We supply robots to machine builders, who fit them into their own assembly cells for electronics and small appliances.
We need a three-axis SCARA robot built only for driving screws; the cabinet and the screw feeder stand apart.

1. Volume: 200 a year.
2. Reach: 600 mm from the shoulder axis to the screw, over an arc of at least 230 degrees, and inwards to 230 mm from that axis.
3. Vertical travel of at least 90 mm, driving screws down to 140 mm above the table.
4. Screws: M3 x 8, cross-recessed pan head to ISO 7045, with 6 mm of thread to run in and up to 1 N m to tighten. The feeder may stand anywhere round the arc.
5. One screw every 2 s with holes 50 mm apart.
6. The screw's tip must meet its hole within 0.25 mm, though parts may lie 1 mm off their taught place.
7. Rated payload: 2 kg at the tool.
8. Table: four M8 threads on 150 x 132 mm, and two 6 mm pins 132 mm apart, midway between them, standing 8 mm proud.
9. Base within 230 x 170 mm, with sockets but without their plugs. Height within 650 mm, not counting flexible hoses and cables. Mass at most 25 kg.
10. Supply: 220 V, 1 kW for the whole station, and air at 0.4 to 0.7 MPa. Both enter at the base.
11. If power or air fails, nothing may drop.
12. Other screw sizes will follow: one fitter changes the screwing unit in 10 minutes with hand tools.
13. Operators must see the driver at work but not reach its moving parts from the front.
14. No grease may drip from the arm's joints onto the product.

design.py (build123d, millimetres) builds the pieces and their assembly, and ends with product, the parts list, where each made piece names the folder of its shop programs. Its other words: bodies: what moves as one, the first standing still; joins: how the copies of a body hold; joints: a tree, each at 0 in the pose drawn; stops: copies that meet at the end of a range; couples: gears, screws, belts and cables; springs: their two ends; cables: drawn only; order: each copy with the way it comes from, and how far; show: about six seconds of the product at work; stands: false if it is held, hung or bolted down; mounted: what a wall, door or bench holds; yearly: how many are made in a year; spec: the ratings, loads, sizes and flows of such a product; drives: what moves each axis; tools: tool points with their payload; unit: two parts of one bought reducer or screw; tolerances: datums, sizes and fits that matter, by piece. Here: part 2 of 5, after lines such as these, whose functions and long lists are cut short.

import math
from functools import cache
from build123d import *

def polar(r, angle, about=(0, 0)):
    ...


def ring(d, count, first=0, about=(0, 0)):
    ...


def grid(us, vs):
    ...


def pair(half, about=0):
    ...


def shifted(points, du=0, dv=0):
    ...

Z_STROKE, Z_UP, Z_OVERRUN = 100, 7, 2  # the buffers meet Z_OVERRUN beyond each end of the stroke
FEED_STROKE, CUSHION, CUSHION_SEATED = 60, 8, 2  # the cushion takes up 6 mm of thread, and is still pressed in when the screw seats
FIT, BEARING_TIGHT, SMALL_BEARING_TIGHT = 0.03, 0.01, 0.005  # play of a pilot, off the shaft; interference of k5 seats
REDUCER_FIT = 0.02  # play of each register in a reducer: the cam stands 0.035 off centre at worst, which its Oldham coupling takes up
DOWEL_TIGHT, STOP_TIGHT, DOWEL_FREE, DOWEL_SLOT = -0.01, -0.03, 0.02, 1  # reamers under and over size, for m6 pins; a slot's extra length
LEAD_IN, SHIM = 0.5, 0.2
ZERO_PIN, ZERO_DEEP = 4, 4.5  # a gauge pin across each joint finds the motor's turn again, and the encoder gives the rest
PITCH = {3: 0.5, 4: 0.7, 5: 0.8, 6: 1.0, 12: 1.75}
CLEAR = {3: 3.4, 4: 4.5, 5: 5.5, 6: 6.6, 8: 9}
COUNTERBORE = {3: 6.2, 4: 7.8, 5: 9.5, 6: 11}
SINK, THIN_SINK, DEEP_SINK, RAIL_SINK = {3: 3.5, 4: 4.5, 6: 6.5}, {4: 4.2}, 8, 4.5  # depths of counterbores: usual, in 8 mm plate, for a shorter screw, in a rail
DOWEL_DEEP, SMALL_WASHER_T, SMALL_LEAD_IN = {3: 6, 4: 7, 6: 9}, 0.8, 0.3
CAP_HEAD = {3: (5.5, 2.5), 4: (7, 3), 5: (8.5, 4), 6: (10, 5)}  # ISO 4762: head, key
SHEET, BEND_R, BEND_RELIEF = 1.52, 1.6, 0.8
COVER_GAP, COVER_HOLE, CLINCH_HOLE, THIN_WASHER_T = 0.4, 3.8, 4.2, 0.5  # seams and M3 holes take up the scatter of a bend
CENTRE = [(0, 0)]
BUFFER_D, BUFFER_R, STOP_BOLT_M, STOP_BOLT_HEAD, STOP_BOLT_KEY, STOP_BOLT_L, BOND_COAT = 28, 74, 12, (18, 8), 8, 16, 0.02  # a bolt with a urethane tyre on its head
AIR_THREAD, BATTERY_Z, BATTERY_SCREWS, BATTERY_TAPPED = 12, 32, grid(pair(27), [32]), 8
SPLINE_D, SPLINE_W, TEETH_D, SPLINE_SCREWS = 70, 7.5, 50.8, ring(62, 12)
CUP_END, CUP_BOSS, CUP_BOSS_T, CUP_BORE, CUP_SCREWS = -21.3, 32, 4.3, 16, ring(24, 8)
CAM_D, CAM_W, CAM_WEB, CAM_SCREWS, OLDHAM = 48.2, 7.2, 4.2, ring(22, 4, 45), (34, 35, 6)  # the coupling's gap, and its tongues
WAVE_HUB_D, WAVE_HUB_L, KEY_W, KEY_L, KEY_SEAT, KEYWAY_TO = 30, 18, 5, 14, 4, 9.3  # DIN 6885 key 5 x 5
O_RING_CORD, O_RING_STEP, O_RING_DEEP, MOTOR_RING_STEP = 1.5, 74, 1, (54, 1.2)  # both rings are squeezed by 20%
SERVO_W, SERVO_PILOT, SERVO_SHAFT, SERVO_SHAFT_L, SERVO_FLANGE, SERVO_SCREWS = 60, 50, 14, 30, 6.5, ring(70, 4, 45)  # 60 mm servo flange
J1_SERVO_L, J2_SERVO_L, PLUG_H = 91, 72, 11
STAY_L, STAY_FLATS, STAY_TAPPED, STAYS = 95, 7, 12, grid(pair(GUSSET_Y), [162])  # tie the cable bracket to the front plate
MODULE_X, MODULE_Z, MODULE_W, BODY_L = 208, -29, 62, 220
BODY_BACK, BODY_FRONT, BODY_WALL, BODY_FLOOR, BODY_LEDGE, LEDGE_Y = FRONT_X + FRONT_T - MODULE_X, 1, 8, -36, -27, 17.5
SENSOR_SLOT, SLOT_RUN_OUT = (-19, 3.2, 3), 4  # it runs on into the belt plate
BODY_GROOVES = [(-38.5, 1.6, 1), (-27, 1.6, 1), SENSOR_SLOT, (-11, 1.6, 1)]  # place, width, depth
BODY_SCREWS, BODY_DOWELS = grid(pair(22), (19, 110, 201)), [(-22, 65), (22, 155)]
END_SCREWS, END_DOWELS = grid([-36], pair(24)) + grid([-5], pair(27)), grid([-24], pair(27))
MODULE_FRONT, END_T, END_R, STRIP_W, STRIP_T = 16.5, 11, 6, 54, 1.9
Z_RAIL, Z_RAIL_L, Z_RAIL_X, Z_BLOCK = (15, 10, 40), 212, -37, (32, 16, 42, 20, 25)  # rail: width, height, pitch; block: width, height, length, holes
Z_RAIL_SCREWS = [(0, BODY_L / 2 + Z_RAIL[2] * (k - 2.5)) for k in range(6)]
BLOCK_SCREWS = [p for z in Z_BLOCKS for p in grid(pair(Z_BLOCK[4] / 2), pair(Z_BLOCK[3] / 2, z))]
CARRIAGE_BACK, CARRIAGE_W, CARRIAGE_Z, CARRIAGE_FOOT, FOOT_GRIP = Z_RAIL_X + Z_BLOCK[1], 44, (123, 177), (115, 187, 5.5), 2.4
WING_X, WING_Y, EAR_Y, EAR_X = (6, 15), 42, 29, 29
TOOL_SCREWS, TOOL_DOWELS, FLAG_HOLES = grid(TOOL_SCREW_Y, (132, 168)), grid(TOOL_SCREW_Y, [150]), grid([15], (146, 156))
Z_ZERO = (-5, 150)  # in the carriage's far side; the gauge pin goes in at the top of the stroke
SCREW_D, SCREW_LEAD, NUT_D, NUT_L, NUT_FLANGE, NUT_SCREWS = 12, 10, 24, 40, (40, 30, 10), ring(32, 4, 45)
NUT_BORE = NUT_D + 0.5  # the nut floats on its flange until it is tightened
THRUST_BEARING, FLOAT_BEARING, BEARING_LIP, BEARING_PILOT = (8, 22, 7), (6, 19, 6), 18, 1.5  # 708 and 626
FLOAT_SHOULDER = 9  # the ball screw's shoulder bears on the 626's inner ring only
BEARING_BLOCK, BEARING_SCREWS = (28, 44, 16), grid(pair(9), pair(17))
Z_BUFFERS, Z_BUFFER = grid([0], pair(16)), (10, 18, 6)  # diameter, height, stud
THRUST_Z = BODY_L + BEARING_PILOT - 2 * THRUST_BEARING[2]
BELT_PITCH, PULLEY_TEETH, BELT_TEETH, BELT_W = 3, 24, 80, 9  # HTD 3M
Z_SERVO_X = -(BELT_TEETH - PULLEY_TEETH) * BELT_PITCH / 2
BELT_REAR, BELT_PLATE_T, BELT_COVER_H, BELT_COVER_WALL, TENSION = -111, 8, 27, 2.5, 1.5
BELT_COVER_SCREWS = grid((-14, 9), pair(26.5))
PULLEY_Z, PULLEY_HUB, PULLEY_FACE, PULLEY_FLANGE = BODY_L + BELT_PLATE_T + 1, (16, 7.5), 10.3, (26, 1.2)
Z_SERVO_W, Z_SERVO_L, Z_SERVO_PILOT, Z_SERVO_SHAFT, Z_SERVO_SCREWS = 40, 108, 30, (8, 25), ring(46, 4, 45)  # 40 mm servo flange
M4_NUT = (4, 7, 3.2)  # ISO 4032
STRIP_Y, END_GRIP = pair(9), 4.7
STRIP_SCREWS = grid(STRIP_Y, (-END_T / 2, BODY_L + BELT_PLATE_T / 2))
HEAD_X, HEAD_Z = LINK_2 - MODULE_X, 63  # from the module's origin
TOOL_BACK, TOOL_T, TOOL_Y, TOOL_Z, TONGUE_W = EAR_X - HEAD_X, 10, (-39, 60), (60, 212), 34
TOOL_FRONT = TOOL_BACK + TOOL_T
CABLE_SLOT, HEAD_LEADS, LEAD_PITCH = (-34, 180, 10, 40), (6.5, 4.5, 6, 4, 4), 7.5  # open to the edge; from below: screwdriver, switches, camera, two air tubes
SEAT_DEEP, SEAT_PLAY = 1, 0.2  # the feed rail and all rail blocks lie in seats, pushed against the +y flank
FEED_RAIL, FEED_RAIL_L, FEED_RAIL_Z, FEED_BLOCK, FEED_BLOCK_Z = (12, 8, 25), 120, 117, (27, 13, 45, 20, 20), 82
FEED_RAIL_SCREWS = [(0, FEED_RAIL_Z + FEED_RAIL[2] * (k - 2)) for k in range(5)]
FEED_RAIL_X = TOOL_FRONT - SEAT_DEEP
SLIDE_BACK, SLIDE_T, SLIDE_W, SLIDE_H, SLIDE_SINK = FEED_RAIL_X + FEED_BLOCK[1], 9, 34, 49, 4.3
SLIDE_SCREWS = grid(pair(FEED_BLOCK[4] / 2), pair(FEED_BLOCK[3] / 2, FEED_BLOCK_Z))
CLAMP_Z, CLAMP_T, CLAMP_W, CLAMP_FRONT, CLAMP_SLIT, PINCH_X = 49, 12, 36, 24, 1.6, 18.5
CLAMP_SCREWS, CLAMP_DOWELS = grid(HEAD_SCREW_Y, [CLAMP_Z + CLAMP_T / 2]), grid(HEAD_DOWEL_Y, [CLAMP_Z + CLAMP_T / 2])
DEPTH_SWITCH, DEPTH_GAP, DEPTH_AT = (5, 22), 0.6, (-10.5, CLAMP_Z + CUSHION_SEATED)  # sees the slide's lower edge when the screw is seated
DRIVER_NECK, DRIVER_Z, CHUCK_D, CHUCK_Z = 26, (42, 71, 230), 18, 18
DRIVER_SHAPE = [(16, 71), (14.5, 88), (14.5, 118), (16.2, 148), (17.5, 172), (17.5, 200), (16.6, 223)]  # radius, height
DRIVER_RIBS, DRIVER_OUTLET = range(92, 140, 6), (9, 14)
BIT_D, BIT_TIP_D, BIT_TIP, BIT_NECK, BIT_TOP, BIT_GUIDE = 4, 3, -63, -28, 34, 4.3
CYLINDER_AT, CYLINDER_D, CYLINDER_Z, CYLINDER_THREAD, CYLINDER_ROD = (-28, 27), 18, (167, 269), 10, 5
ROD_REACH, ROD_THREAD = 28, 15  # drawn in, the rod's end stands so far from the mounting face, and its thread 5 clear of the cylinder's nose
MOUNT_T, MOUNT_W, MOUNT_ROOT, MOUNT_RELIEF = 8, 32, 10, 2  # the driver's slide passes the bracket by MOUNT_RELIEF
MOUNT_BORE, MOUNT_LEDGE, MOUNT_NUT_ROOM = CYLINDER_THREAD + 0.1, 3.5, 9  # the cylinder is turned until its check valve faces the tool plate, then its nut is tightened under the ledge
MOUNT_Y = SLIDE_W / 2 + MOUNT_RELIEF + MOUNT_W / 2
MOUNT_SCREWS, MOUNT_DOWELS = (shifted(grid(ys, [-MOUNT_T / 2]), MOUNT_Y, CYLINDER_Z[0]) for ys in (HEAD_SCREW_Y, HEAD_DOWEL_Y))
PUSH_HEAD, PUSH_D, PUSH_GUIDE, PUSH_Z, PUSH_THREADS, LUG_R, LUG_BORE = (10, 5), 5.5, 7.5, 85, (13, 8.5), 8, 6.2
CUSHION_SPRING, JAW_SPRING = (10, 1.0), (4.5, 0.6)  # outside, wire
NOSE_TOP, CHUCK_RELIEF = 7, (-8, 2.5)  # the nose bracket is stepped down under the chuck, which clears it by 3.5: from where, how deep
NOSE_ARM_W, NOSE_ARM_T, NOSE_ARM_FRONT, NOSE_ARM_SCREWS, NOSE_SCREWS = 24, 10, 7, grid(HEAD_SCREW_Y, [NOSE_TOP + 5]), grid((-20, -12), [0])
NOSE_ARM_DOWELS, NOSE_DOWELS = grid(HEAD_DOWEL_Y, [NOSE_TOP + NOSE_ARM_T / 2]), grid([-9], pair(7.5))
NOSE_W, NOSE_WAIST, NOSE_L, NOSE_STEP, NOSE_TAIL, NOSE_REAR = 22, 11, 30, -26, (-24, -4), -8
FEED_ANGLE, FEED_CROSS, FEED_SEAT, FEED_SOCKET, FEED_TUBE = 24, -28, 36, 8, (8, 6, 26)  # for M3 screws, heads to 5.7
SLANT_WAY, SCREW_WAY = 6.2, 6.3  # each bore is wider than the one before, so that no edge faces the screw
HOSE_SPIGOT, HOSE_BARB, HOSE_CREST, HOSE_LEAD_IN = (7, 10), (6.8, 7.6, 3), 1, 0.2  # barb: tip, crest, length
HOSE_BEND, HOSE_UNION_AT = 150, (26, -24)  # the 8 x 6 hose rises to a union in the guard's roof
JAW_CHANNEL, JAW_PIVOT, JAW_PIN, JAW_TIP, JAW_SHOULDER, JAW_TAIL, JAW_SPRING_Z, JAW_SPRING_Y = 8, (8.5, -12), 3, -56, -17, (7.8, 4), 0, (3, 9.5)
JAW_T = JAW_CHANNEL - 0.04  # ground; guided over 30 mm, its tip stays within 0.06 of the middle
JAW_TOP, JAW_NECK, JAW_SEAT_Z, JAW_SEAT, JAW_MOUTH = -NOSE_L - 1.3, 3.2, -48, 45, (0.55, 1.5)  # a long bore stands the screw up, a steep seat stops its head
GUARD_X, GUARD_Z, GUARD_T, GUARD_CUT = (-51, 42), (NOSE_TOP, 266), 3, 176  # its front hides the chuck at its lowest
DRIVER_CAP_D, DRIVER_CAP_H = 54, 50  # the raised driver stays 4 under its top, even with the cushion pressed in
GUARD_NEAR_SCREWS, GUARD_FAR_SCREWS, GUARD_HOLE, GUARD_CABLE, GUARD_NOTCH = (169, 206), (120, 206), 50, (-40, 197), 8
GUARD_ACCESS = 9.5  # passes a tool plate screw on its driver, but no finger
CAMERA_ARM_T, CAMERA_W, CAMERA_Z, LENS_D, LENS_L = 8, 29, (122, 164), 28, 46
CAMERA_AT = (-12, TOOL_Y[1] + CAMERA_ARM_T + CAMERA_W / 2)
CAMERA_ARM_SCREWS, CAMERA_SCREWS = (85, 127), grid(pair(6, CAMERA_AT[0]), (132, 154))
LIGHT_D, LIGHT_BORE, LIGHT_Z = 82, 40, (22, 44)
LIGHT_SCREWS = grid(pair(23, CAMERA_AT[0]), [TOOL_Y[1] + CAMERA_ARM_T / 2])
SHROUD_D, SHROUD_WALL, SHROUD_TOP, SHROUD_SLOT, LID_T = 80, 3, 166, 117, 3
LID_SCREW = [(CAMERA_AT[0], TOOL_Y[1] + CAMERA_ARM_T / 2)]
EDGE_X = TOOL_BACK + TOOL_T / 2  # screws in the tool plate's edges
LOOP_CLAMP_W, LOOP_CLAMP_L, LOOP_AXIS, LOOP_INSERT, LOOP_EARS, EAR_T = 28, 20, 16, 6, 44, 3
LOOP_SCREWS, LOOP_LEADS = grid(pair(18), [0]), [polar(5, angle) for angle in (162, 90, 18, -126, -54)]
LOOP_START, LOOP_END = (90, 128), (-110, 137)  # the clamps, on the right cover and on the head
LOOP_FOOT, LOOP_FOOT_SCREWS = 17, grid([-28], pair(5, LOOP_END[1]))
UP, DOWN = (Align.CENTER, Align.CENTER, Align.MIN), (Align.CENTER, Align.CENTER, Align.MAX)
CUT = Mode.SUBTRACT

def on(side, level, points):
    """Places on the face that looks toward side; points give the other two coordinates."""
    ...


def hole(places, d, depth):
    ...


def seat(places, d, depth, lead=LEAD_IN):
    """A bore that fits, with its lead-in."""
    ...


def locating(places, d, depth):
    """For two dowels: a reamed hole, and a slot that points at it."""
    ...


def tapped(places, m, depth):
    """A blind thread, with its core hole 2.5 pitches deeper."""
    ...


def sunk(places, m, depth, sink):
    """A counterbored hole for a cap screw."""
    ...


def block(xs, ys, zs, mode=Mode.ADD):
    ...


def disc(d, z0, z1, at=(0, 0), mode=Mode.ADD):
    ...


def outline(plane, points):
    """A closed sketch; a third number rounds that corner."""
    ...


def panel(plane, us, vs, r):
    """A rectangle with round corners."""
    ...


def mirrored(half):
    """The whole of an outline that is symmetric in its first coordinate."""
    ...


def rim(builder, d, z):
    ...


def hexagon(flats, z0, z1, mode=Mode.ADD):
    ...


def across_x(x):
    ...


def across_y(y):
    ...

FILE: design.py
# ---- Z module
def slide_section():
    """The extruded channel: ledges for the mounting screws, a sensor slot and three grooves in each flank."""
    half, inner = MODULE_W / 2, MODULE_W / 2 - BODY_WALL
    flank = [p for x, w, deep in BODY_GROOVES for p in ((x - w / 2, half), (x - w / 2, half - deep), (x + w / 2, half - deep), (x + w / 2, half))]
    side = [(BODY_BACK, half), *flank, (BODY_FRONT - 2, half), (BODY_FRONT, half - 2), (BODY_FRONT, inner), (BODY_LEDGE, inner), (BODY_LEDGE, LEDGE_Y), (BODY_FLOOR, LEDGE_Y)]
    return side + [(x, -y) for x, y in reversed(side)]


def make_slide_body():
    with BuildPart() as body:
        extrude(outline(Plane.XY, slide_section()), BODY_L, dir=(0, 0, 1))
        block((Z_RAIL_X, BODY_FLOOR), pair(Z_RAIL[0] / 2 + 0.05), (0, BODY_L), CUT)  # rail seat
        hole(on("+x", Z_RAIL_X, Z_RAIL_SCREWS), 3, Z_RAIL_X - BODY_BACK)
        tapped(on("-x", BODY_BACK, BODY_SCREWS), 5, 10.5)
        hole(on("-y", -MODULE_W / 2, shifted([Z_ZERO], 0, Z_UP)), ZERO_PIN + DOWEL_FREE, BODY_WALL)
        seat(on("-x", BODY_BACK, BODY_DOWELS), 4 + DOWEL_TIGHT, DOWEL_DEEP[4], SMALL_LEAD_IN)
        for side, z in (("-z", 0), ("+z", BODY_L)):
            tapped(on(side, z, END_SCREWS), 3, 9)
        seat(on("+z", BODY_L, END_DOWELS), 3 + DOWEL_TIGHT, DOWEL_DEEP[3], SMALL_LEAD_IN)
    return body.part


def module_plan(rear):
    half = MODULE_W / 2
    return outline(Plane.XY, [(rear, -half), (MODULE_FRONT, -half, END_R), (MODULE_FRONT, half, END_R), (rear, half)])


def make_end_cap():
    """Centres on the floating bearing, and is tightened where the ball screw holds it."""
    with BuildPart() as cap:
        extrude(module_plan(BODY_BACK), END_T, dir=(0, 0, -1))
        seat(on("+z", 0, CENTRE), FLOAT_BEARING[1], 8.5)
        sunk(on("-z", -END_T, END_SCREWS), 3, END_T, END_T - END_GRIP)
        hole(on("+z", 0, Z_BUFFERS), 4, END_T)
        tapped(on("+x", MODULE_FRONT, grid(STRIP_Y, [-END_T / 2])), 3, 5.5)
    return cap.part


def make_bearing_block():
    length, width, height = BEARING_BLOCK
    with BuildPart() as housing:
        extrude(panel(Plane.XY, pair(length / 2), pair(width / 2), 2), height, dir=(0, 0, -1))
        seat(on("+z", 0, CENTRE), THRUST_BEARING[1], BODY_L - THRUST_Z)
        hole(on("+z", 0, CENTRE), BEARING_LIP, height)
        tapped(on("+z", 0, BEARING_SCREWS), 3, 8.5)
        tapped(on("-z", -height, Z_BUFFERS), 4, 8)
    return housing.part


def make_belt_plate():
    """Hangs the ball screw and the Z motor; the motor's slots set the belt's tension, and its pulley drops through to free the belt."""
    with BuildPart() as plate:
        extrude(module_plan(BELT_REAR), BELT_PLATE_T, dir=(0, 0, 1))
        with BuildSketch():
            with Locations((Z_SERVO_X, 0)):
                SlotCenterToCenter(2 * TENSION, Z_SERVO_PILOT + 0.2)
                with Locations(*Z_SERVO_SCREWS):
                    SlotCenterToCenter(2 * TENSION, CLEAR[4])
        extrude(amount=BELT_PLATE_T, mode=CUT)
        x, width, deep = SENSOR_SLOT
        with BuildSketch():
            with Locations(*grid([x], pair(MODULE_W / 2))):
                SlotOverall(2 * deep, width, rotation=90)
        extrude(amount=SLOT_RUN_OUT, mode=CUT)
        seat(on("-z", 0, CENTRE), THRUST_BEARING[1], BEARING_PILOT + SHIM, SMALL_LEAD_IN)
        hole(on("-z", 0, CENTRE), BEARING_LIP, BELT_PLATE_T)
        sunk(on("+z", BELT_PLATE_T, BEARING_SCREWS + END_SCREWS), 3, BELT_PLATE_T, BELT_PLATE_T - END_GRIP)
        locating(on("-z", 0, END_DOWELS), 3, BELT_PLATE_T)
        hole(on("+z", BELT_PLATE_T, BELT_COVER_SCREWS), 3, BELT_PLATE_T)
        tapped(on("+x", MODULE_FRONT, grid(STRIP_Y, [BELT_PLATE_T / 2])), 3, 5.5)
    return plate.part


def make_belt_cover():
    """Open toward the forearm; with the head lowered it slides out from under the valve box."""
    half, wall = MODULE_W / 2, BELT_COVER_WALL
    with BuildPart() as cover:
        extrude(module_plan(BODY_BACK + COVER_GAP), BELT_COVER_H, dir=(0, 0, 1))
        extrude(panel(Plane.XY, (BELT_REAR, MODULE_FRONT - wall), pair(half - 9), 5), BELT_COVER_H - wall, dir=(0, 0, 1), mode=CUT)
        sunk(on("+z", BELT_COVER_H, BELT_COVER_SCREWS), 3, BELT_COVER_H, DEEP_SINK)
    return cover.part


def make_slide_cover():
    with BuildPart() as strip:
        extrude(panel(across_x(0), pair(STRIP_W / 2), (-END_T, BODY_L + BELT_PLATE_T + 1), 3), STRIP_T, dir=(1, 0, 0))
        hole(on("+x", STRIP_T, STRIP_SCREWS), CLEAR[3], STRIP_T)
    return strip.part


def make_carriage():
    """Lies against the rail blocks' datum flanks, and holds the ball nut; its ears reach round the slide cover to the tool plate."""
    half, (low, high), lips = CARRIAGE_W / 2, CARRIAGE_Z, CARRIAGE_BACK - SEAT_DEEP
    side = [(lips, half), (WING_X[0], half), (WING_X[0], WING_Y), (EAR_X, WING_Y), (EAR_X, EAR_Y), (WING_X[1], EAR_Y)]
    with BuildPart() as carriage:
        extrude(outline(Plane.XY.offset(low), side + [(x, -y) for x, y in reversed(side)]), high - low, dir=(0, 0, 1))
        block((lips, CARRIAGE_BACK + CARRIAGE_FOOT[2]), pair(half), CARRIAGE_FOOT[:2])
        block((lips, CARRIAGE_BACK), (-Z_BLOCK[0] / 2 - SEAT_PLAY, Z_BLOCK[0] / 2), CARRIAGE_FOOT[:2], CUT)
        seat(on("-z", low, CENTRE), NUT_BORE, high - low)
        tapped(on("-z", low, NUT_SCREWS), 4, 7.5)
        hole(on("-x", CARRIAGE_BACK, BLOCK_SCREWS), CLEAR[3], FOOT_GRIP)
        hole(on("+x", WING_X[1], BLOCK_SCREWS), COUNTERBORE[3], WING_X[1] - CARRIAGE_BACK - FOOT_GRIP)
        tapped(on("+x", EAR_X, TOOL_SCREWS), 5, 13)
        seat(on("+x", EAR_X, TOOL_DOWELS), 4 + DOWEL_TIGHT, DOWEL_DEEP[4], SMALL_LEAD_IN)
        tapped(on("+y", WING_Y, FLAG_HOLES), 3, 5)
        hole(on("-y", -half, [Z_ZERO]), ZERO_PIN + DOWEL_FREE, ZERO_DEEP)
    return carriage.part


# ---- Head
def cable_notch(x, lip=0):
    """The notch in the tool plate's far edge."""
    y, z, width, length = CABLE_SLOT
    (low, high), end = pair(length / 2 + lip, z), y + width / 2 + lip
    return outline(across_x(x), [(TOOL_Y[0], low), (end, low, 3), (end, high, 3), (TOOL_Y[0], high)])


def make_tool_plate():
    """The change interface: with its plugs and tubes pulled and its conduit unclipped, the whole head comes off the carriage's two dowels by four screws, reached through the guard."""
    (far, near), (low, high), half = TOOL_Y, TOOL_Z, TONGUE_W / 2
    with BuildPart() as plate:
        extrude(outline(across_x(TOOL_BACK), [(-half, NOSE_TOP), (half, NOSE_TOP), (half, low, 8), (near, low, 2), (near, high, 2), (far, high, 2), (far, low, 2), (-half, low, 8)]), TOOL_T, dir=(1, 0, 0))
        extrude(cable_notch(TOOL_BACK), TOOL_T, dir=(1, 0, 0), mode=CUT)
        extrude(panel(across_x(FEED_RAIL_X), (-FEED_RAIL[0] / 2 - SEAT_PLAY, FEED_RAIL[0] / 2), pair(FEED_RAIL_L / 2 + 3, FEED_RAIL_Z), 3), SEAT_DEEP, dir=(1, 0, 0), mode=CUT)
        for pins in (NOSE_ARM_DOWELS, MOUNT_DOWELS):
            locating(on("+x", TOOL_FRONT, pins), 3, 5)
        hole(on("+x", TOOL_FRONT, [DEPTH_AT]), DEPTH_SWITCH[0], TOOL_T)  # M5 x 0.5
        hole(on("+x", TOOL_FRONT, shifted(TOOL_SCREWS, 0, -HEAD_Z)), CLEAR[5], TOOL_T)
        locating(on("-x", TOOL_BACK, shifted(TOOL_DOWELS, 0, -HEAD_Z)), 4, TOOL_T)
        hole(on("+x", TOOL_FRONT, FEED_RAIL_SCREWS + LOOP_FOOT_SCREWS), 3, TOOL_T)
        sunk(on("-x", TOOL_BACK, MOUNT_SCREWS + NOSE_ARM_SCREWS), 4, TOOL_T, SINK[4])
        tapped(on("+y", near, grid([EDGE_X], GUARD_NEAR_SCREWS)) + on("-y", far, grid([EDGE_X], GUARD_FAR_SCREWS)), 3, 7)
        tapped(on("+y", near, grid([EDGE_X], CAMERA_ARM_SCREWS)), 4, 10)
    return plate.part


def make_loop_bracket():
    """Carries the Z loop's moving end, behind the tool plate."""
    y, end = TOOL_Y[0], LOOP_END[0] - LOOP_EARS / 2 - 1
    section = [(end, y), (TOOL_BACK, y, BEND_R + SHEET), (TOOL_BACK, y + LOOP_FOOT), (TOOL_BACK - SHEET, y + LOOP_FOOT), (TOOL_BACK - SHEET, y + SHEET, BEND_R), (end, y + SHEET)]
    with BuildPart() as bracket:
        extrude(outline(Plane.XY.offset(LOOP_END[1]), section), LOOP_CLAMP_L / 2, both=True)
        hole(on("+x", TOOL_BACK, LOOP_FOOT_SCREWS), CLEAR[3], SHEET)
        hole(on("-y", y, shifted(LOOP_SCREWS, *LOOP_END)), CLINCH_HOLE, SHEET)
    return bracket.part


def make_driver_slide():
    front, (low, high) = SLIDE_BACK + SLIDE_T, (CLAMP_Z, CLAMP_Z + SLIDE_H)
    with BuildPart() as slide:
        extrude(panel(across_x(front), pair(SLIDE_W / 2), (low, high), 2), SLIDE_T + SEAT_DEEP, dir=(-1, 0, 0))
        block((SLIDE_BACK - SEAT_DEEP, SLIDE_BACK), (-FEED_BLOCK[0] / 2 - SEAT_PLAY, FEED_BLOCK[0] / 2), (low, high), CUT)
        sunk(on("+x", front, SLIDE_SCREWS), 3, SLIDE_T, SLIDE_SINK)
        sunk(on("-x", SLIDE_BACK, CLAMP_SCREWS), 4, SLIDE_T, SLIDE_SINK)
        locating(on("+x", front, CLAMP_DOWELS), 3, 5)
    return slide.part


def make_driver_clamp():
    """A slit collar round the driver's neck, with a lug in which the push rod floats, so that the rail alone guides."""
    back, half, (x, y) = SLIDE_BACK + SLIDE_T, CLAMP_W / 2, CYLINDER_AT
    plan = [(back, -half), (CLAMP_FRONT, -half, 2), (CLAMP_FRONT, half, 2), (x + LUG_R, half, 5), (x + LUG_R, y + LUG_R, 6), (x - LUG_R, y + LUG_R, 6), (x - LUG_R, y - 6), (back, half - 1, 2.5)]
    with BuildPart() as clamp:
        extrude(outline(Plane.XY, plan), CLAMP_T, dir=(0, 0, 1))
        seat(on("+z", CLAMP_T, CENTRE), DRIVER_NECK, CLAMP_T)
        hole(on("+z", CLAMP_T, [CYLINDER_AT]), LUG_BORE, CLAMP_T)
        block((0, CLAMP_FRONT), pair(CLAMP_SLIT / 2), (0, CLAMP_T), CUT)
        sunk(on("-y", -half, [(PINCH_X, CLAMP_T / 2)]), 4, half, DEEP_SINK)
        hole(on("+y", half, [(PINCH_X, CLAMP_T / 2)]), 4, half)
        tapped(on("-x", back, shifted(CLAMP_SCREWS, 0, -CLAMP_Z)), 4, 9.5)
        hole(on("-x", back, shifted(CLAMP_DOWELS, 0, -CLAMP_Z)), 3 + DOWEL_TIGHT, DOWEL_DEEP[3])
    return clamp.part


def make_cylinder_bracket():
    (x, y), (inner, outer) = CYLINDER_AT, pair(MOUNT_W / 2, MOUNT_Y)
    with BuildPart() as bracket:
        extrude(outline(Plane.XY, [(TOOL_FRONT, inner), (x + 10, inner, 6), (x + 10, y + 10, 6), (TOOL_FRONT + MOUNT_ROOT, outer, 6), (TOOL_FRONT, outer)]), MOUNT_T, dir=(0, 0, -1))
        block((x - MOUNT_NUT_ROOM, 0), (inner, outer), (-MOUNT_T, -MOUNT_LEDGE), CUT)
        hole(on("+z", 0, [CYLINDER_AT]), MOUNT_BORE, MOUNT_LEDGE)
        tapped(on("-x", TOOL_FRONT, shifted(MOUNT_SCREWS, 0, -CYLINDER_Z[0])), 4, 12)
        seat(on("-x", TOOL_FRONT, shifted(MOUNT_DOWELS, 0, -CYLINDER_Z[0])), 3 + DOWEL_TIGHT, DOWEL_DEEP[3], SMALL_LEAD_IN)
    return bracket.part


def make_push_rod():
    """Its head presses the cushion spring, its step ends the cushion's travel; z = 0 is under the head."""
    end, step = CLAMP_Z - PUSH_Z, CLAMP_Z + CLAMP_T + CUSHION - PUSH_Z
    with BuildPart() as rod:
        disc(PUSH_HEAD[0], 0, PUSH_HEAD[1])
        disc(PUSH_GUIDE, step, 0)
        disc(PUSH_D, end, step)
        chamfer(rim(rod, PUSH_D, end) + rim(rod, PUSH_HEAD[0], PUSH_HEAD[1]), 0.3)
        tapped(on("+z", PUSH_HEAD[1], CENTRE), CYLINDER_ROD, PUSH_THREADS[0])
        tapped(on("-z", end, CENTRE), 3, PUSH_THREADS[1])
    return rod.part


def coil(spring, length):
    with BuildPart() as tube:
        disc(spring[0], 0, length)
        disc(spring[0] - 2 * spring[1], 0, length, mode=CUT)
    return tube.part


def make_cushion_spring():
    return coil(CUSHION_SPRING, PUSH_Z - CLAMP_Z - CLAMP_T)


def make_jaw_spring():
    return coil(JAW_SPRING, JAW_SPRING_Y[1] - JAW_SPRING_Y[0])


def make_nose_bracket():
    half, root = NOSE_ARM_W / 2, TONGUE_W / 2
    with BuildPart() as bracket:
        extrude(outline(Plane.XY, [(y, x, *r) for x, y, *r in mirrored([(root, TOOL_FRONT), (root, TOOL_FRONT + 12), (half, NOSE_TAIL[0], 8), (half, NOSE_ARM_FRONT, 6)])]), NOSE_ARM_T, dir=(0, 0, 1))
        block((CHUCK_RELIEF[0], NOSE_ARM_FRONT), pair(half), (NOSE_ARM_T - CHUCK_RELIEF[1], NOSE_ARM_T), CUT)
        locating(on("-z", 0, NOSE_DOWELS), 3, 5)
        seat(on("-x", TOOL_FRONT, shifted(NOSE_ARM_DOWELS, 0, -NOSE_TOP)), 3 + DOWEL_TIGHT, DOWEL_DEEP[3], SMALL_LEAD_IN)
        hole(on("+z", NOSE_ARM_T, CENTRE), BIT_D + 1.5, NOSE_ARM_T)
        sunk(on("+z", NOSE_ARM_T, NOSE_SCREWS), 3, NOSE_ARM_T, SINK[3])
        tapped(on("-x", TOOL_FRONT, shifted(NOSE_ARM_SCREWS, 0, -NOSE_TOP)), 4, 12)
    return bracket.part


FEED_AXIS = Pos(0, 0, FEED_CROSS) * Rot(0, FEED_ANGLE, 0)

def make_nose():
    """The slanted screw way runs right out into the upright one, just above the jaws."""
    mouth = polar(FEED_SEAT, 90 - FEED_ANGLE, (0, FEED_CROSS))
    lip, heel = polar(6, -FEED_ANGLE, mouth), polar((mouth[1] - NOSE_TOP) / math.sin(math.radians(FEED_ANGLE)), -FEED_ANGLE, mouth)
    toe = lip[0] - (lip[1] + NOSE_L) * math.tan(math.radians(FEED_ANGLE))
    with BuildPart() as nose:
        extrude(outline(across_y(0), [(NOSE_TAIL[0], NOSE_TOP), NOSE_TAIL, (NOSE_REAR, NOSE_TAIL[1], 3.5), (NOSE_REAR, -NOSE_L), (toe, -NOSE_L), lip, heel]), NOSE_W / 2, both=True)
        for hand, side in ((1, "+y"), (-1, "-y")):
            ys = (hand * NOSE_WAIST / 2, hand * NOSE_W / 2)
            block(pair(NOSE_L), ys, (-NOSE_L, NOSE_STEP), CUT)
            block(pair(JAW_CHANNEL / 2), ys, (NOSE_STEP, NOSE_TOP), CUT)
            hole(on(side, ys[0], [(0, JAW_SPRING_Z)]), JAW_SPRING[0] + 0.3, NOSE_WAIST / 2 - JAW_SPRING_Y[0])
        hole(on("-x", NOSE_TAIL[0], grid(pair(JAW_PIVOT[0]), JAW_PIVOT[1:])), JAW_PIN, 2 * NOSE_W)  # H12, for spring pins
        hole(on("+z", NOSE_TOP, CENTRE), BIT_GUIDE, NOSE_TOP + NOSE_L)
        hole(on("-z", -NOSE_L, CENTRE), SCREW_WAY, 10)
        hole([FEED_AXIS * Pos(0, 0, FEED_SEAT)], SLANT_WAY, FEED_SEAT)
        hole([FEED_AXIS * Pos(0, 0, FEED_SEAT)], FEED_TUBE[0] + 0.1, FEED_SOCKET)
        tapped(on("+z", NOSE_TOP, NOSE_SCREWS), 3, 7)
        seat(on("+z", NOSE_TOP, NOSE_DOWELS), 3 + DOWEL_TIGHT, DOWEL_DEEP[3], SMALL_LEAD_IN)
    return nose.part


def jaw_way():
    """Radius and height of the screw's way through the shut jaws: mouth, bore, seat, neck."""
    bore, neck = SCREW_WAY / 2, JAW_NECK / 2
    cone = (bore - neck) / math.tan(math.radians(JAW_SEAT))
    return [(bore + JAW_MOUTH[0], JAW_TOP), (bore, JAW_TOP - JAW_MOUTH[1]), (bore, JAW_SEAT_Z, 1.2), (neck, JAW_SEAT_Z - cone), (neck, JAW_TIP)]


def make_jaw(thickness=JAW_T):
    """The left one as drawn. Shut, the pair holds a screw by its head; it still grips the head when the screw's tip is in its hole."""
    inner, outer = NOSE_WAIST / 2, NOSE_W / 2 + 0.3
    beak = [(8.5, JAW_TOP), (5, -41, 8), (4.5, JAW_SEAT_Z), (2.8, JAW_TIP)]
    side = [JAW_TAIL, (outer, JAW_TAIL[1], 1), (outer, JAW_SHOULDER, 5), *beak, (0.05, JAW_TIP), (0.05, JAW_TOP), (inner, JAW_TOP, 1.25), (inner, JAW_SHOULDER - 2), (inner + 0.4, JAW_PIVOT[1])]
    with BuildPart() as jaw:
        extrude(outline(across_x(0), side), thickness / 2, both=True)
        hole(on("+x", thickness / 2, [JAW_PIVOT]), JAW_PIN + 0.2, thickness)
        hole(on("-y", inner, [(0, JAW_SPRING_Z)]), JAW_SPRING[0] + 0.3, JAW_SPRING_Y[1] - inner)
        revolve(outline(Plane.XZ, [(0, JAW_TOP), *jaw_way(), (0, JAW_TIP)]), Axis.Z, mode=CUT)
    return jaw.part


def make_feed_tube(neck=HOSE_SPIGOT[0]):
    """The hose is pushed over its barb."""
    (d, bore, top), (tip, crest, barb), root = FEED_TUBE, HOSE_BARB, FEED_TUBE[2] - HOSE_SPIGOT[1]
    with BuildPart() as tube:
        revolve(outline(Plane.XZ, [(0, 0), ((d - FIT) / 2, 0), ((d - FIT) / 2, root), (crest / 2, top - barb - HOSE_CREST), (crest / 2, top - barb), (tip / 2, top), (0, top)]), Axis.Z)
        if neck:
            revolve(outline(Plane.XZ, [(neck / 2, root), (d, root), (d, top - barb - HOSE_CREST), (neck / 2, top - barb - HOSE_CREST)]), Axis.Z, mode=CUT)
        chamfer(rim(tube, d - FIT, 0), SMALL_LEAD_IN)
        seat(on("+z", top, CENTRE), bore, top, HOSE_LEAD_IN)
    return tube.part


def make_camera_bracket():
    """An arm from the tool plate's edge, with a riser for the camera and two legs for the ring light."""
    x, low, spine = CAMERA_AT[0], LIGHT_Z[1], TOOL_FRONT + 1
    shape = [(TOOL_BACK, 73), (x - 28, 73, 3.5), (x - 28, low), (x - 18, low), (x - 18, 100, 8), (x + 18, 100, 8), (x + 18, low), (x + 28, low), (x + 28, SHROUD_SLOT - 1, 8),
             (x + 11, SHROUD_SLOT - 1, 3.5), (x + 11, SHROUD_TOP), (x - 11, SHROUD_TOP), (x - 11, SHROUD_SLOT - 1, 3.5), (spine, SHROUD_SLOT - 1, 3.5), (spine, 133), (TOOL_BACK, 133)]
    with BuildPart() as bracket:
        extrude(outline(across_y(TOOL_Y[1]), shape), CAMERA_ARM_T, dir=(0, 1, 0))
        sunk(on("+y", TOOL_Y[1] + CAMERA_ARM_T, grid([EDGE_X], CAMERA_ARM_SCREWS)), 4, CAMERA_ARM_T, THIN_SINK[4])
        sunk(on("-y", TOOL_Y[1], CAMERA_SCREWS), 3, CAMERA_ARM_T, SINK[3])
        tapped(on("-z", low, LIGHT_SCREWS) + on("+z", SHROUD_TOP, LID_SCREW), 3, 7.5)
    return bracket.part


SHROUD_GAP = pair(CAMERA_ARM_T / 2 + 0.5, -(CAMERA_W + CAMERA_ARM_T) / 2)
SHROUD_SLOT_END, SHROUD_SLOT_R = SHROUD_SLOT + 3, 3.5


def make_camera_shroud():
    with BuildPart() as tube:
        disc(SHROUD_D, LIGHT_Z[1], SHROUD_TOP)
        disc(SHROUD_D - 2 * SHROUD_WALL, LIGHT_Z[1], SHROUD_TOP, mode=CUT)
        extrude(panel(across_x(0), SHROUD_GAP, (LIGHT_Z[1] - 5, SHROUD_SLOT_END), SHROUD_SLOT_R), SHROUD_D, dir=(-1, 0, 0), mode=CUT)
    return tube.part


def make_shroud_lid():
    with BuildPart() as lid:
        disc(SHROUD_D, 0, LID_T)
        hole(on("+z", LID_T, CENTRE), 16, LID_T)
        hole(on("+z", LID_T, shifted(LID_SCREW, -CAMERA_AT[0], -CAMERA_AT[1])), CLEAR[3], LID_T)
    return lid.part


def guard_side(low, tail, screws, cable=None):
    (rear, front), top = GUARD_X, GUARD_Z[1]
    with BuildPart() as side:
        extrude(outline(across_y(0), [*low, (front, top), (rear, top), (rear, TOOL_Z[1], 2), (TOOL_BACK, TOOL_Z[1]), (TOOL_BACK, tail)]), GUARD_T, dir=(0, 1, 0))
        hole(on("+y", GUARD_T, grid([EDGE_X], screws)), COVER_HOLE, GUARD_T)
        if cable:
            extrude(panel(across_y(0), pair(GUARD_NOTCH / 2, cable[0]), (tail, cable[1] + GUARD_NOTCH / 2), 3), GUARD_T, dir=(0, 1, 0), mode=CUT)  # drops over the camera's lead
    return side.part


def make_guard_near_side():
    tail = GUARD_NEAR_SCREWS[0] - 7
    return guard_side([(GUARD_X[0], tail), (GUARD_X[0], GUARD_CUT, 2), (GUARD_X[1], GUARD_CUT)], tail, GUARD_NEAR_SCREWS, GUARD_CABLE)


def make_guard_far_side():
    return guard_side([(GUARD_X[0], TOOL_Z[0], 2), (GUARD_X[0], GUARD_Z[0]), (GUARD_X[1], GUARD_Z[0])], TOOL_Z[0], GUARD_FAR_SCREWS)


def make_guard_front():
    """A driver reaches the tool plate's screws by two holes, and by two notches that the far side closes."""
    places = shifted(TOOL_SCREWS, 0, -HEAD_Z)
    with BuildPart() as front:
        block((-GUARD_T, 0), TOOL_Y, GUARD_Z)
        hole(on("+x", 0, places), GUARD_ACCESS, GUARD_T)
        for y, z in places[:2]:
            block((-GUARD_T, 0), (TOOL_Y[0], y), pair(GUARD_ACCESS / 2, z), CUT)
    return front.part


def make_guard_roof():
    with BuildPart() as roof:
        block(GUARD_X, (TOOL_Y[0] - GUARD_T, TOOL_Y[1] + GUARD_T), (0, GUARD_T))
        hole(on("+z", GUARD_T, CENTRE), GUARD_HOLE, GUARD_T)  # the driver rises through it
        hole(on("+z", GUARD_T, [CYLINDER_AT]), CYLINDER_D + 4, GUARD_T)
        hole(on("+z", GUARD_T, [HOSE_UNION_AT]), AIR_THREAD + 0.4, GUARD_T)
    return roof.part


def make_driver_cap():
    """Closes the roof's hole over the raised driver."""
    with BuildPart() as cap:
        disc(DRIVER_CAP_D, 0, DRIVER_CAP_H)
        disc(GUARD_HOLE, 0, DRIVER_CAP_H - GUARD_T, mode=CUT)
    return cap.part


# ---- Bought: fasteners
# Cap screws are class 12.9. Screws in the reducers, on what turns, on the Z motor and on the head go in with thread lock,
# which also seals the holes of the grease rooms; those through polycarbonate and acrylic have a nylon patch instead.
SCREWS = {  # standard, thread, length
    "Frame screw": ("ISO4762", 6, 20), "Top plate screw": ("ISO4762", 6, 25), "Collar screw": ("ISO4762", 6, 16), "Panel screw": ("ISO7380", 3, 8),
    "Battery box screw": ("ISO7380", 3, 8), "Earth screw": ("ISO4762", 4, 10), "Housing screw": ("ISO4762", 5, 30), "Flexspline screw": ("ISO4762", 5, 16),
    "Circular spline screw": ("ISO4762", 3, 20), "Servo screw": ("ISO4762", 4, 16), "Wave generator screw": ("ISO4762", 3, 10), "Shaft end screw": ("ISO4762", 5, 12),
    "Key set screw": ("ISO4026", 4, 5), "Shoulder screw": ("ISO4762", 5, 20), "Elbow screw": ("ISO4762", 4, 20), "Cap screw": ("ISO10642", 3, 8),
    "Front plate screw": ("ISO4762", 5, 20), "Front plate bolt with thread lock": ("ISO4762", 6, 16), "Gusset foot screw": ("ISO4762", 4, 20), "Gusset screw": ("ISO4762", 4, 16),
    "Bracket screw with thread lock": ("ISO4762", 4, 10), "Board screw": ("ISO7380", 3, 6), "Cover screw": ("ISO7380", 3, 8), "Roof screw": ("ISO7380", 3, 6),
    "Hood screw": ("ISO7380", 3, 8), "Manifold screw": ("ISO4762", 3, 20), "Slide body screw": ("ISO4762", 5, 20), "Rail screw": ("ISO4762", 3, 10),
    "Block screw with thread lock": ("ISO4762", 3, 6), "Ball nut screw": ("ISO4762", 4, 16), "End screw": ("ISO4762", 3, 12), "Z servo screw": ("ISO4762", 4, 20),
    "Pulley set screw": ("ISO4026", 4, 4), "Belt cover screw": ("ISO4762", 3, 25), "Slide cover screw": ("ISO7380", 3, 6), "Tool plate screw": ("ISO4762", 5, 20),
    "Feed rail screw": ("ISO4762", 3, 10), "Driver slide screw": ("ISO4762", 3, 8), "Clamp screw": ("ISO4762", 4, 12), "Pinch screw": ("ISO4762", 4, 20),
    "Head bracket screw": ("ISO4762", 4, 16), "Push rod screw": ("ISO4762", 3, 8), "Nose screw": ("ISO4762", 3, 12), "Bit set screw": ("ISO4026", 3, 6),
    "Camera bracket screw": ("ISO4762", 4, 12), "Camera screw": ("ISO4762", 3, 8), "Light screw": ("ISO4762", 3, 20), "Lid screw": ("ISO7380", 3, 8),
    "Guard screw": ("ISO7380", 3, 8), "Door screw": ("ISO7380", 3, 6), "Bridge screw": ("ISO4762", 3, 16), "Stay screw": ("ISO4762", 4, 10),
    "Harness clamp screw": ("ISO4762", 3, 16), "Loop screw": ("ISO7380", 3, 8),
}
DOWELS = {"Deck dowel": (6, 16), "Frame dowel": (6, 16), "Head dowel": (3, 10), "Hub dowel": (3, 10), "Plate dowel": (4, 14), "End dowel": (3, 10)}
BUTTON_HEAD, SET_KEY = (5.7, 1.65, 2), {3: 1.5, 4: 2}  # ISO 7380 M3: head, height, key
NUT_T = 4


@cache
def make_screw(standard, m, length):
    with BuildPart() as screw:
        disc(m, -length, 0)
        chamfer(rim(screw, m, -length), 0.6 * PITCH[m])
        if standard == "ISO4762":
            disc(CAP_HEAD[m][0], 0, m)
            chamfer(rim(screw, CAP_HEAD[m][0], m), m / 10)
            hexagon(CAP_HEAD[m][1], 0.45 * m, m, CUT)
        elif standard == "ISO7380":
            d, h, key = BUTTON_HEAD
            revolve(outline(Plane.XZ, [(0, 0), (d / 2, 0), (d / 2, 0.3), (0.38 * d, 0.65 * h), (0.24 * d, h), (0, h)]), Axis.Z)
            hexagon(key, 0.5, h, CUT)
        elif standard == "ISO10642":
            Cone(m / 2, 1.12 * m, 0.62 * m, align=DOWN)
            hexagon(2, -1.3, 0, CUT)
        else:
            hexagon(SET_KEY[m], -m / 2, 0, CUT)
    return screw.part


def screws(name, frame, places):
    return [frame * place * make_screw(*SCREWS[name]) for place in places]


@cache
def make_dowel(d, length):
    with BuildPart() as pin:
        disc(d, 0, length)
        chamfer(pin.edges().filter_by(GeomType.CIRCLE), 0.08 * d)
    return pin.part


def dowels(name, frame, places):
    return [frame * place * make_dowel(*DOWELS[name]) for place in places]


def revolved(profile):
    with BuildPart() as part:
        revolve(outline(Plane.XZ, profile), Axis.Z)
    return part.part


def make_ring(bore, d, length):
    return revolved([(bore / 2, 0), (d / 2, 0), (d / 2, length), (bore / 2, length)])


def make_nut(m, flats, height=NUT_T):
    with BuildPart() as nut:
        hexagon(flats, 0, height)
        disc(m, 0, height, mode=CUT)
    return nut.part


def make_clinch_nut():
    return revolved([(1.5, -0.9), (CLINCH_HOLE / 2, -0.9), (CLINCH_HOLE / 2, 0), (3.15, 0), (3.15, 1.5), (1.5, 1.5)])


def make_spring_pin(length=16, wall=0.6, slot=0.36):
    with BuildPart() as pin:
        disc(JAW_PIN, 0, length)
        chamfer(pin.edges().filter_by(GeomType.CIRCLE), wall / 2)
        disc(JAW_PIN - 2 * wall, 0, length, mode=CUT)
        block((0, JAW_PIN), pair(slot / 2), (0, length), CUT)
    return pin.part


def make_buffer(d, height, stud_length):
    return revolved([(0, -stud_length), (2, -stud_length), (2, 0), (d / 2, 0), (d / 2, height, 0.8), (0, height)])


def make_stop_bolt():
    d, height = STOP_BOLT_HEAD
    with BuildPart() as bolt:
        disc(STOP_BOLT_M, -STOP_BOLT_L, 0)
        disc(d, 0, height)
        chamfer(rim(bolt, STOP_BOLT_M, -STOP_BOLT_L), 1)
        hexagon(STOP_BOLT_KEY, height / 2, height, CUT)
    return bolt.part


def make_stop_bolt_tyre():
    d, height = STOP_BOLT_HEAD
    bore = d / 2 + BOND_COAT
    return revolved([(bore, LEAD_IN), (BUFFER_D / 2, LEAD_IN), (BUFFER_D / 2, height, 0.8), (bore, height)])


def make_stay():
    with BuildPart() as stay:
        hexagon(STAY_FLATS, 0, STAY_L)
        hole(on("-z", 0, CENTRE) + on("+z", STAY_L, CENTRE), 4, STAY_TAPPED)
    return stay.part


def make_key():
    with BuildPart() as key:
        with BuildSketch(across_x(KEY_SEAT)):
            SlotOverall(KEY_L, KEY_W - 0.02, rotation=90)
        extrude(amount=KEY_W)
    return key.part


# ---- Bought: reducers, bearings and seals
def make_circular_spline():
    with BuildPart() as spline:
        disc(SPLINE_D - REDUCER_FIT, 0, SPLINE_W)
        chamfer(spline.edges().filter_by(GeomType.CIRCLE), LEAD_IN)
        hole(on("+z", SPLINE_W, CENTRE), TEETH_D + 0.1, SPLINE_W)
        hole(on("+z", SPLINE_W, SPLINE_SCREWS), 3.5, SPLINE_W)
    return spline.part


def make_flexspline():
    r, t, boss = TEETH_D / 2 - 0.2, 0.6, CUP_BOSS / 2
    with BuildPart() as cup:
        revolve(outline(Plane.XZ, [(CUP_BORE / 2, CUP_END), (boss, CUP_END), (boss, CUP_END + 0.3), (r - 0.3, CUP_END + 0.3, 2.5), (r - 0.3, -t), (r, 0), (r, SPLINE_W), (r - 0.9, SPLINE_W),
                                   (r - 0.9, CUP_END + 0.3 + t, 1.9), (boss, CUP_END + 0.3 + t), (boss, CUP_END + CUP_BOSS_T), (CUP_BORE / 2, CUP_END + CUP_BOSS_T)]), Axis.Z)
        chamfer(rim(cup, CUP_BORE, CUP_END), 0.4)
        hole(on("-z", CUP_END, CUP_SCREWS), CLEAR[5], CUP_BOSS_T)  # eight M5 grip 130 N m, the set's momentary peak
    return cup.part


def make_wave_generator():
    track, ball = 0.41 * TEETH_D, 3.6
    with BuildPart() as cam:
        disc(CAM_D, 0, CAM_W)
        revolve(panel(Plane.XZ, pair(0.4 * ball, track), (CAM_W / 2, CAM_W + 1), 0.2), Axis.Z, mode=CUT)
        with Locations(*[(*p, CAM_W / 2 + 0.5) for p in ring(2 * track, 23)]):
            Sphere(ball / 2)
        hole(on("+z", CAM_W, CENTRE), WAVE_HUB_D, CAM_W - CAM_WEB)
        hole(on("+z", CAM_WEB, CENTRE), CLEAR[5], CAM_WEB)
        hole(on("+z", CAM_WEB, CAM_SCREWS), CLEAR[3], CAM_WEB)
        with BuildSketch():  # the cam floats on an Oldham coupling round its bolted centre; its tongues are drawn fast
            Circle(OLDHAM[1] / 2)
            Circle(OLDHAM[0] / 2, mode=CUT)
            Rectangle(CAM_D, OLDHAM[2], mode=CUT)
        extrude(amount=CAM_W, mode=CUT)
    return cam.part


def make_roller_ring(size, outer):
    """One ring of a crossed roller bearing; the row of rollers is a ridge on the inner one."""
    bore, outside, width = size
    p, h, c = (bore + outside) / 4 - 0.3, 0.27 * width, width / 2
    if outer:
        r = outside / 2
        return revolved([(p + 0.25, 0), (r - 0.5, 0), (r, 0.5), (r, width - 0.5), (r - 0.5, width), (p + 0.25, width), (p + 0.25, c + h), (p + 0.25 + h, c), (p + 0.25, c - h)])
    r = bore / 2
    return revolved([(r, 0.5), (r + 0.5, 0), (p - 0.25, 0), (p - 0.25, c - h), (p, c - h), (p + h, c), (p, c + h), (p - 0.25, c + h), (p - 0.25, width), (r + 0.5, width), (r, width - 0.5)])


def make_ball_ring(size, outer):
    bore, outside, width = size
    wall = 0.16 * (outside - bore)
    return make_ring(bore + 2 * wall + 0.4, outside, width) if outer else make_ring(bore, bore + 2 * wall, width)


def make_lip_seal(size):
    """Its lip looks toward +z, to the grease."""
    r, h, w = size[0] / 2, (size[1] - size[0]) / 2, size[2]
    case = [(0.93, 0), (1, 0.1), (1, 0.9), (0.93, 1), (0.76, 1), (0.72, 0.95), (0.72, 0.28)]
    lip = [(0.3, 0.28), (0.25, 0.42), (0.3, 0.56), (0.36, 0.8), (0.3, 0.95), (0.23, 0.95), (0, 0.72), (0.2, 0.28), (0.22, 0)]
    return revolved([(r + a * h, b * w) for a, b in case] + [(r + a * w, b * w) for a, b in lip])


def make_o_ring(bore):
    with BuildPart() as seal:
        Torus((bore + O_RING_CORD) / 2, O_RING_CORD / 2)
    return seal.part


# ---- Bought: servo motors, with the flange's face on z = 0 and the shaft toward -z
def servo_plugs(length):
    """Heights of the power and the encoder plug."""
    return length - 36, length - 12


def make_servo_case(width, length, pilot, pilot_h, shaft, bolts):
    """Its corners are cut back to take an M4 head or nut."""
    half, cut, cap = width / 2, width - math.sqrt(2) * (math.hypot(*bolts[0]) - M4_NUT[1] / 2 - 0.2), length - 24
    with BuildPart() as case:
        extrude(panel(Plane.XY, pair(half), pair(half), 0.06 * width), SERVO_FLANGE, dir=(0, 0, 1))
        extrude(outline(Plane.XY.offset(SERVO_FLANGE), mirrored([(half - cut, -half), (half, cut - half), (half, half - cut), (half - cut, half)])), cap - SERVO_FLANGE, dir=(0, 0, 1))
        disc(width - 4, cap, length)  # encoder
        chamfer(rim(case, width - 4, length), 2)
        disc(pilot - REDUCER_FIT, -pilot_h, 0)
        for z in servo_plugs(length):
            block((half - 6, half + PLUG_H), pair(9), pair(7, z))
        disc(shaft + 0.2, -pilot_h, cap - 2, mode=CUT)
        disc(0.5 * width + 1, 11, cap - 9, mode=CUT)
        hole(on("+z", SERVO_FLANGE, bolts), CLEAR[4], SERVO_FLANGE)
    return case.part


def make_servo_shaft(width, length, shaft, reach, keyed):
    cap = length - 24
    with BuildPart() as rotor:
        disc(shaft - 0.01, -reach, cap - 2.2)
        chamfer(rim(rotor, shaft - 0.01, -reach), 0.3)
        disc(0.5 * width, 11.2, cap - 9.2)
        if keyed:
            with BuildSketch(across_x(KEY_SEAT)):
                with Locations((0, WAVE_HUB_L / 2 - reach)):
                    SlotOverall(KEY_L + 0.1, KEY_W, rotation=90)
            extrude(amount=KEY_W, mode=CUT)
            hole(on("-z", -reach, CENTRE), 5, 10)
        else:
            block((shaft / 2 - 0.5, shaft), pair(shaft), (-reach, -5), CUT)
    return rotor.part


def make_arm_servo(length):
    return make_servo_case(SERVO_W, length, SERVO_PILOT, 3, SERVO_SHAFT, SERVO_SCREWS)


def make_arm_servo_shaft(length):
    return make_servo_shaft(SERVO_W, length, SERVO_SHAFT, SERVO_SHAFT_L, True)


# ---- Bought: Z drive
def make_rail(size, length, holes):
    width, height, _ = size
    with BuildPart() as rail:
        flank = [(width / 2, 0), (width / 2, height - 4), (width / 2 - 1, height - 3), (width / 2, height - 2), (width / 2, height)]
        extrude(outline(Plane.XY, [(x, y) for y, x in mirrored(flank)]), length / 2, both=True)
        places = on("+x", height, [(0, size[2] * (k - (holes - 1) / 2)) for k in range(holes)])
        hole(places, 3.5, height)
        hole(places, 6, RAIL_SINK)
    return rail.part


def make_rail_block(rail, size):
    (width, height, _), (across, top, length, along, apart) = rail, size
    with BuildPart() as carriage:
        block((top / 4, top), pair(across / 2), pair(length / 2 - 6))
        block((top / 4, top - 0.5), pair(across / 2 - 0.5), pair(length / 2))  # end caps with wipers
        w = width / 2 + 0.05
        flank = [(w, 0), (w, height - 3.9), (w - 0.9, height - 3), (w, height - 2.1), (w, height + 0.2)]
        extrude(outline(Plane.XY, [(x, y) for y, x in mirrored(flank)]), length / 2, both=True, mode=CUT)
        hole(on("+x", top, grid(pair(apart / 2), pair(along / 2))), 3, 4.5)
    return carriage.part


BALL_SCREW_Z = (-7.5, -1, THRUST_Z, BODY_L + BELT_PLATE_T, PULLEY_Z + 19)
BALL_SCREW_END = 6


def make_ball_screw():
    with BuildPart() as screw:
        for d, z0, z1 in zip((FLOAT_BEARING[0] + SMALL_BEARING_TIGHT, SCREW_D, THRUST_BEARING[0], BALL_SCREW_END - 0.01), BALL_SCREW_Z, BALL_SCREW_Z[1:]):
            disc(d, z0, z1)
        chamfer(rim(screw, SCREW_D, BALL_SCREW_Z[1]), (SCREW_D - FLOAT_SHOULDER) / 2)
        block((BALL_SCREW_END / 2 - 0.5, SCREW_D), pair(SCREW_D), (PULLEY_Z, BALL_SCREW_Z[-1]), CUT)
    return screw.part


def make_ball_nut():
    d, flats, t = NUT_FLANGE
    with BuildPart() as nut:
        disc(d, -t, 0)
        block(pair(flats / 2), pair(d), (-t, 0), Mode.INTERSECT)
        disc(NUT_D - FIT, 0, NUT_L - t)
        disc(SCREW_D, -t, NUT_L, mode=CUT)
        hole(on("+z", 0, NUT_SCREWS), CLEAR[4], t)
    return nut.part


PULLEY_R = PULLEY_TEETH * BELT_PITCH / (2 * math.pi)  # pitch radius
BELT_LAND, BELT_BACK = 0.38, 0.8
BELT_TOOTH = [(0.35, 1.15), (0.65, 0.94), (0.88, 0.55), (1.1, 0)]


def make_pulley(bore):
    (hub, hub_l), (flange, flange_t), r = PULLEY_HUB, PULLEY_FLANGE, PULLEY_R - BELT_LAND
    groove = outline(Plane.XY, [(0.3, 1.1), (-1.28, 0.92, 0.85), (-1.28, -0.92, 0.85), (0.3, -1.1)])
    with BuildPart() as pulley:
        with BuildSketch(Plane.XY.offset(hub_l + flange_t)):
            Circle(r)
            with PolarLocations(r, PULLEY_TEETH):
                add(groove, mode=CUT)
        extrude(amount=PULLEY_FACE)
        disc(hub, 0, hub_l)
        for z in (hub_l, hub_l + flange_t + PULLEY_FACE):
            disc(flange, z, z + flange_t)
        disc(bore, 0, 30, mode=CUT)
        hole(on("+x", hub / 2, [(0, hub_l / 2)]), 4, hub / 2)
    return pulley.part


def belt_point(s, h):
    """s along the loop from the motor pulley's top, h outside the pitch line."""
    span = -Z_SERVO_X
    lap, s = divmod(s % (BELT_TEETH * BELT_PITCH), span + math.pi * PULLEY_R)
    x, y = (s - span / 2, PULLEY_R + h) if s < span else polar(PULLEY_R + h, 90 - math.degrees((s - span) / PULLEY_R), (span / 2, 0))
    return (-x, -y) if lap else (x, y)


def make_timing_belt():
    tooth = [(-u, d) for u, d in BELT_TOOTH[::-1]] + BELT_TOOTH
    with BuildPart() as belt:
        with BuildSketch():
            SlotCenterToCenter(-Z_SERVO_X, 2 * (PULLEY_R + BELT_BACK))
            add(outline(Plane.XY, [belt_point(k * BELT_PITCH + u, -BELT_LAND - d) for k in range(BELT_TEETH) for u, d in tooth]), mode=CUT)
        extrude(amount=BELT_W / 2, both=True)
    return belt.part


# ---- Bought: head
def make_driver_body():
    top = DRIVER_Z[2]
    with BuildPart() as body:
        with BuildSketch(Plane.XZ):
            with BuildLine():
                Spline(*DRIVER_SHAPE)
                ThreePointArc(DRIVER_SHAPE[-1], (14.6, top - 2), (10, top))
                Polyline((10, top), (0, top), (0, DRIVER_Z[1]), DRIVER_SHAPE[0])
            make_face()
        revolve(axis=Axis.Z)
        for z in DRIVER_RIBS:  # the grip's ribs
            r = min(e.position_at(0).X for e in section(body.part, Plane.XY.offset(z), mode=Mode.PRIVATE).edges())
            revolve(outline(Plane.XZ, [(r - 0.6, z), (r + 1, z - 1.6), (r + 1, z + 1.6)]), Axis.Z, mode=CUT)
        disc(DRIVER_OUTLET[0], top, top + DRIVER_OUTLET[1])  # straight cable outlet
        extrude(panel(across_y(15.6), pair(9), (140, 194), 8), 5, dir=(0, 1, 0), mode=CUT)  # switch panel
        extrude(panel(across_y(12), pair(2.2), (167, 181), 2), 5, dir=(0, 1, 0), mode=CUT)  # direction switch
    return body.part


def make_driver_neck():
    low, high = DRIVER_Z[:2]
    return revolved([(4.1, low), (DRIVER_NECK / 2 - 1, low), (DRIVER_NECK / 2 - 0.01, low + 1), (DRIVER_NECK / 2 - 0.01, CLAMP_Z + CLAMP_T), (15, CLAMP_Z + CLAMP_T), (15.5, high), (0, high), (0, high - 5), (4.1, high - 5)])


def make_driver_chuck():
    with BuildPart() as chuck:
        revolve(outline(Plane.XZ, [(0, CHUCK_Z), (5.5, CHUCK_Z), (CHUCK_D / 2, CHUCK_Z + 5), (CHUCK_D / 2, DRIVER_Z[0] - 0.3), (4, DRIVER_Z[0] - 0.3), (4, DRIVER_Z[1] - 5.2), (0, DRIVER_Z[1] - 5.2)]), Axis.Z)
        disc(BIT_D + 0.02, CHUCK_Z, BIT_TOP, mode=CUT)
        hole(on("-y", -CHUCK_D / 2, [(0, BIT_TOP - 5)]), 3, CHUCK_D / 2)
    return chuck.part


def make_bit():
    with BuildPart() as bit:
        revolve(outline(Plane.XZ, [(0, BIT_TIP), (0.5, BIT_TIP), (BIT_TIP_D / 2, BIT_TIP + 2), (BIT_TIP_D / 2, BIT_NECK), (BIT_D / 2, BIT_NECK + 2), (BIT_D / 2, BIT_TOP), (0, BIT_TOP)]), Axis.Z)
        for x, y in grid((-1, 1), (-1, 1)):  # the cross
            block((0.3 * x, 2 * x), (0.3 * y, 2 * y), (BIT_TIP, BIT_TIP + 4), CUT)
        block(pair(BIT_D), (-BIT_D, 0.5 - BIT_D / 2), (BIT_TOP - 10, BIT_TOP), CUT)
    return bit.part


PISTON_Z, PISTON_T, ROD_END = CYLINDER_Z[0] + 12, 8, CYLINDER_Z[0] - ROD_REACH - FEED_STROKE
ROD_PORT_Z, PORT_FLAT, PORT_DEEP, CAP_PORT = CYLINDER_Z[0] + 6.5, 8, 4, (-13, CYLINDER_Z[1] - 10)  # M5 ports
CHECK_D, CHECK_L, CHECK_X, CHECK_TOP = 10, 14, 8.5, 22


def make_cylinder_body():
    low, high = CYLINDER_Z
    with BuildPart() as body:
        disc(CYLINDER_D - 0.6, low, high - 1)
        disc(CYLINDER_D, low, low + 14)
        disc(CYLINDER_D, high - 14, high)
        disc(CYLINDER_THREAD, low - MOUNT_T, low)
        disc(5, high, high + 3)
        block(pair(3), (CAP_PORT[0], 0), pair(3, CAP_PORT[1]))  # fitting of the cap's port
        hole(on("-x", -CYLINDER_D / 2, [(0, ROD_PORT_Z)]), CHECK_D + 0.4, CYLINDER_D / 2 - PORT_FLAT)
        hole(on("-x", -PORT_FLAT, [(0, ROD_PORT_Z)]), 5, PORT_DEEP + 0.5)
        disc(CYLINDER_ROD + 0.1, low - MOUNT_T, PISTON_Z, mode=CUT)
        disc(16, PISTON_Z, PISTON_Z + PISTON_T + FEED_STROKE, mode=CUT)
    return body.part


def make_check_valve():
    """In the rod's port: it lets the air under the piston out only while the cap's line is under pressure."""
    with BuildPart() as valve:
        disc(5, -PORT_DEEP, 0)
        disc(CHECK_D, 0, CHECK_L)
        with Locations((0, 0, CHECK_X)):
            Cylinder(4.5, CHECK_TOP, rotation=(0, 90, 0), align=UP)  # push-in for the rod's line
            Cylinder(4, 13, rotation=(90, 0, 0), align=UP)  # push-in for the pilot line
    return valve.part


def make_depth_switch():
    d, length = DEPTH_SWITCH
    with BuildPart() as switch:
        disc(d, -length, 0)
        chamfer(rim(switch, d, 0), SMALL_LEAD_IN)
    return switch.part


def make_cylinder_rod():
    with BuildPart() as rod:
        disc(CYLINDER_ROD, ROD_END, PISTON_Z)
        disc(15.9, PISTON_Z, PISTON_Z + PISTON_T)
    return rod.part


REED_BACK, REED_W, BAND_Z = CYLINDER_D / 2 + 4.5, 6, (CYLINDER_Z[0] + 14.5, CYLINDER_Z[0] + 18)


def make_reed_switch():
    with BuildPart() as switch:
        block((0, REED_BACK), pair(REED_W / 2), (CYLINDER_Z[0] + 3, CYLINDER_Z[0] + 20))
        disc(CYLINDER_D - 0.6, *CYLINDER_Z, mode=CUT)
        disc(CYLINDER_D, CYLINDER_Z[0], BAND_Z[0], mode=CUT)
    return switch.part


def make_switch_band():
    r, corner = CYLINDER_D / 2 - 0.3, (REED_BACK, REED_W / 2)
    x, y = polar(r, math.degrees(math.atan2(corner[1], corner[0]) + math.acos(r / math.hypot(*corner))))
    with BuildSketch(Plane.XY.offset(BAND_Z[0])) as loop:
        with BuildLine():
            Polyline((x, y), corner, (corner[0], -corner[1]), (x, -y))
            ThreePointArc((x, y), (-r, 0), (x, -y))
        make_face()
    outer = offset(loop.sketch, 0.3)
    with BuildPart() as band:
        extrude(outer, BAND_Z[1] - BAND_Z[0], dir=(0, 0, 1))
        extrude(loop.sketch, BAND_Z[1] - BAND_Z[0], dir=(0, 0, 1), mode=CUT)
    return band.part


C_MOUNT = 25.4
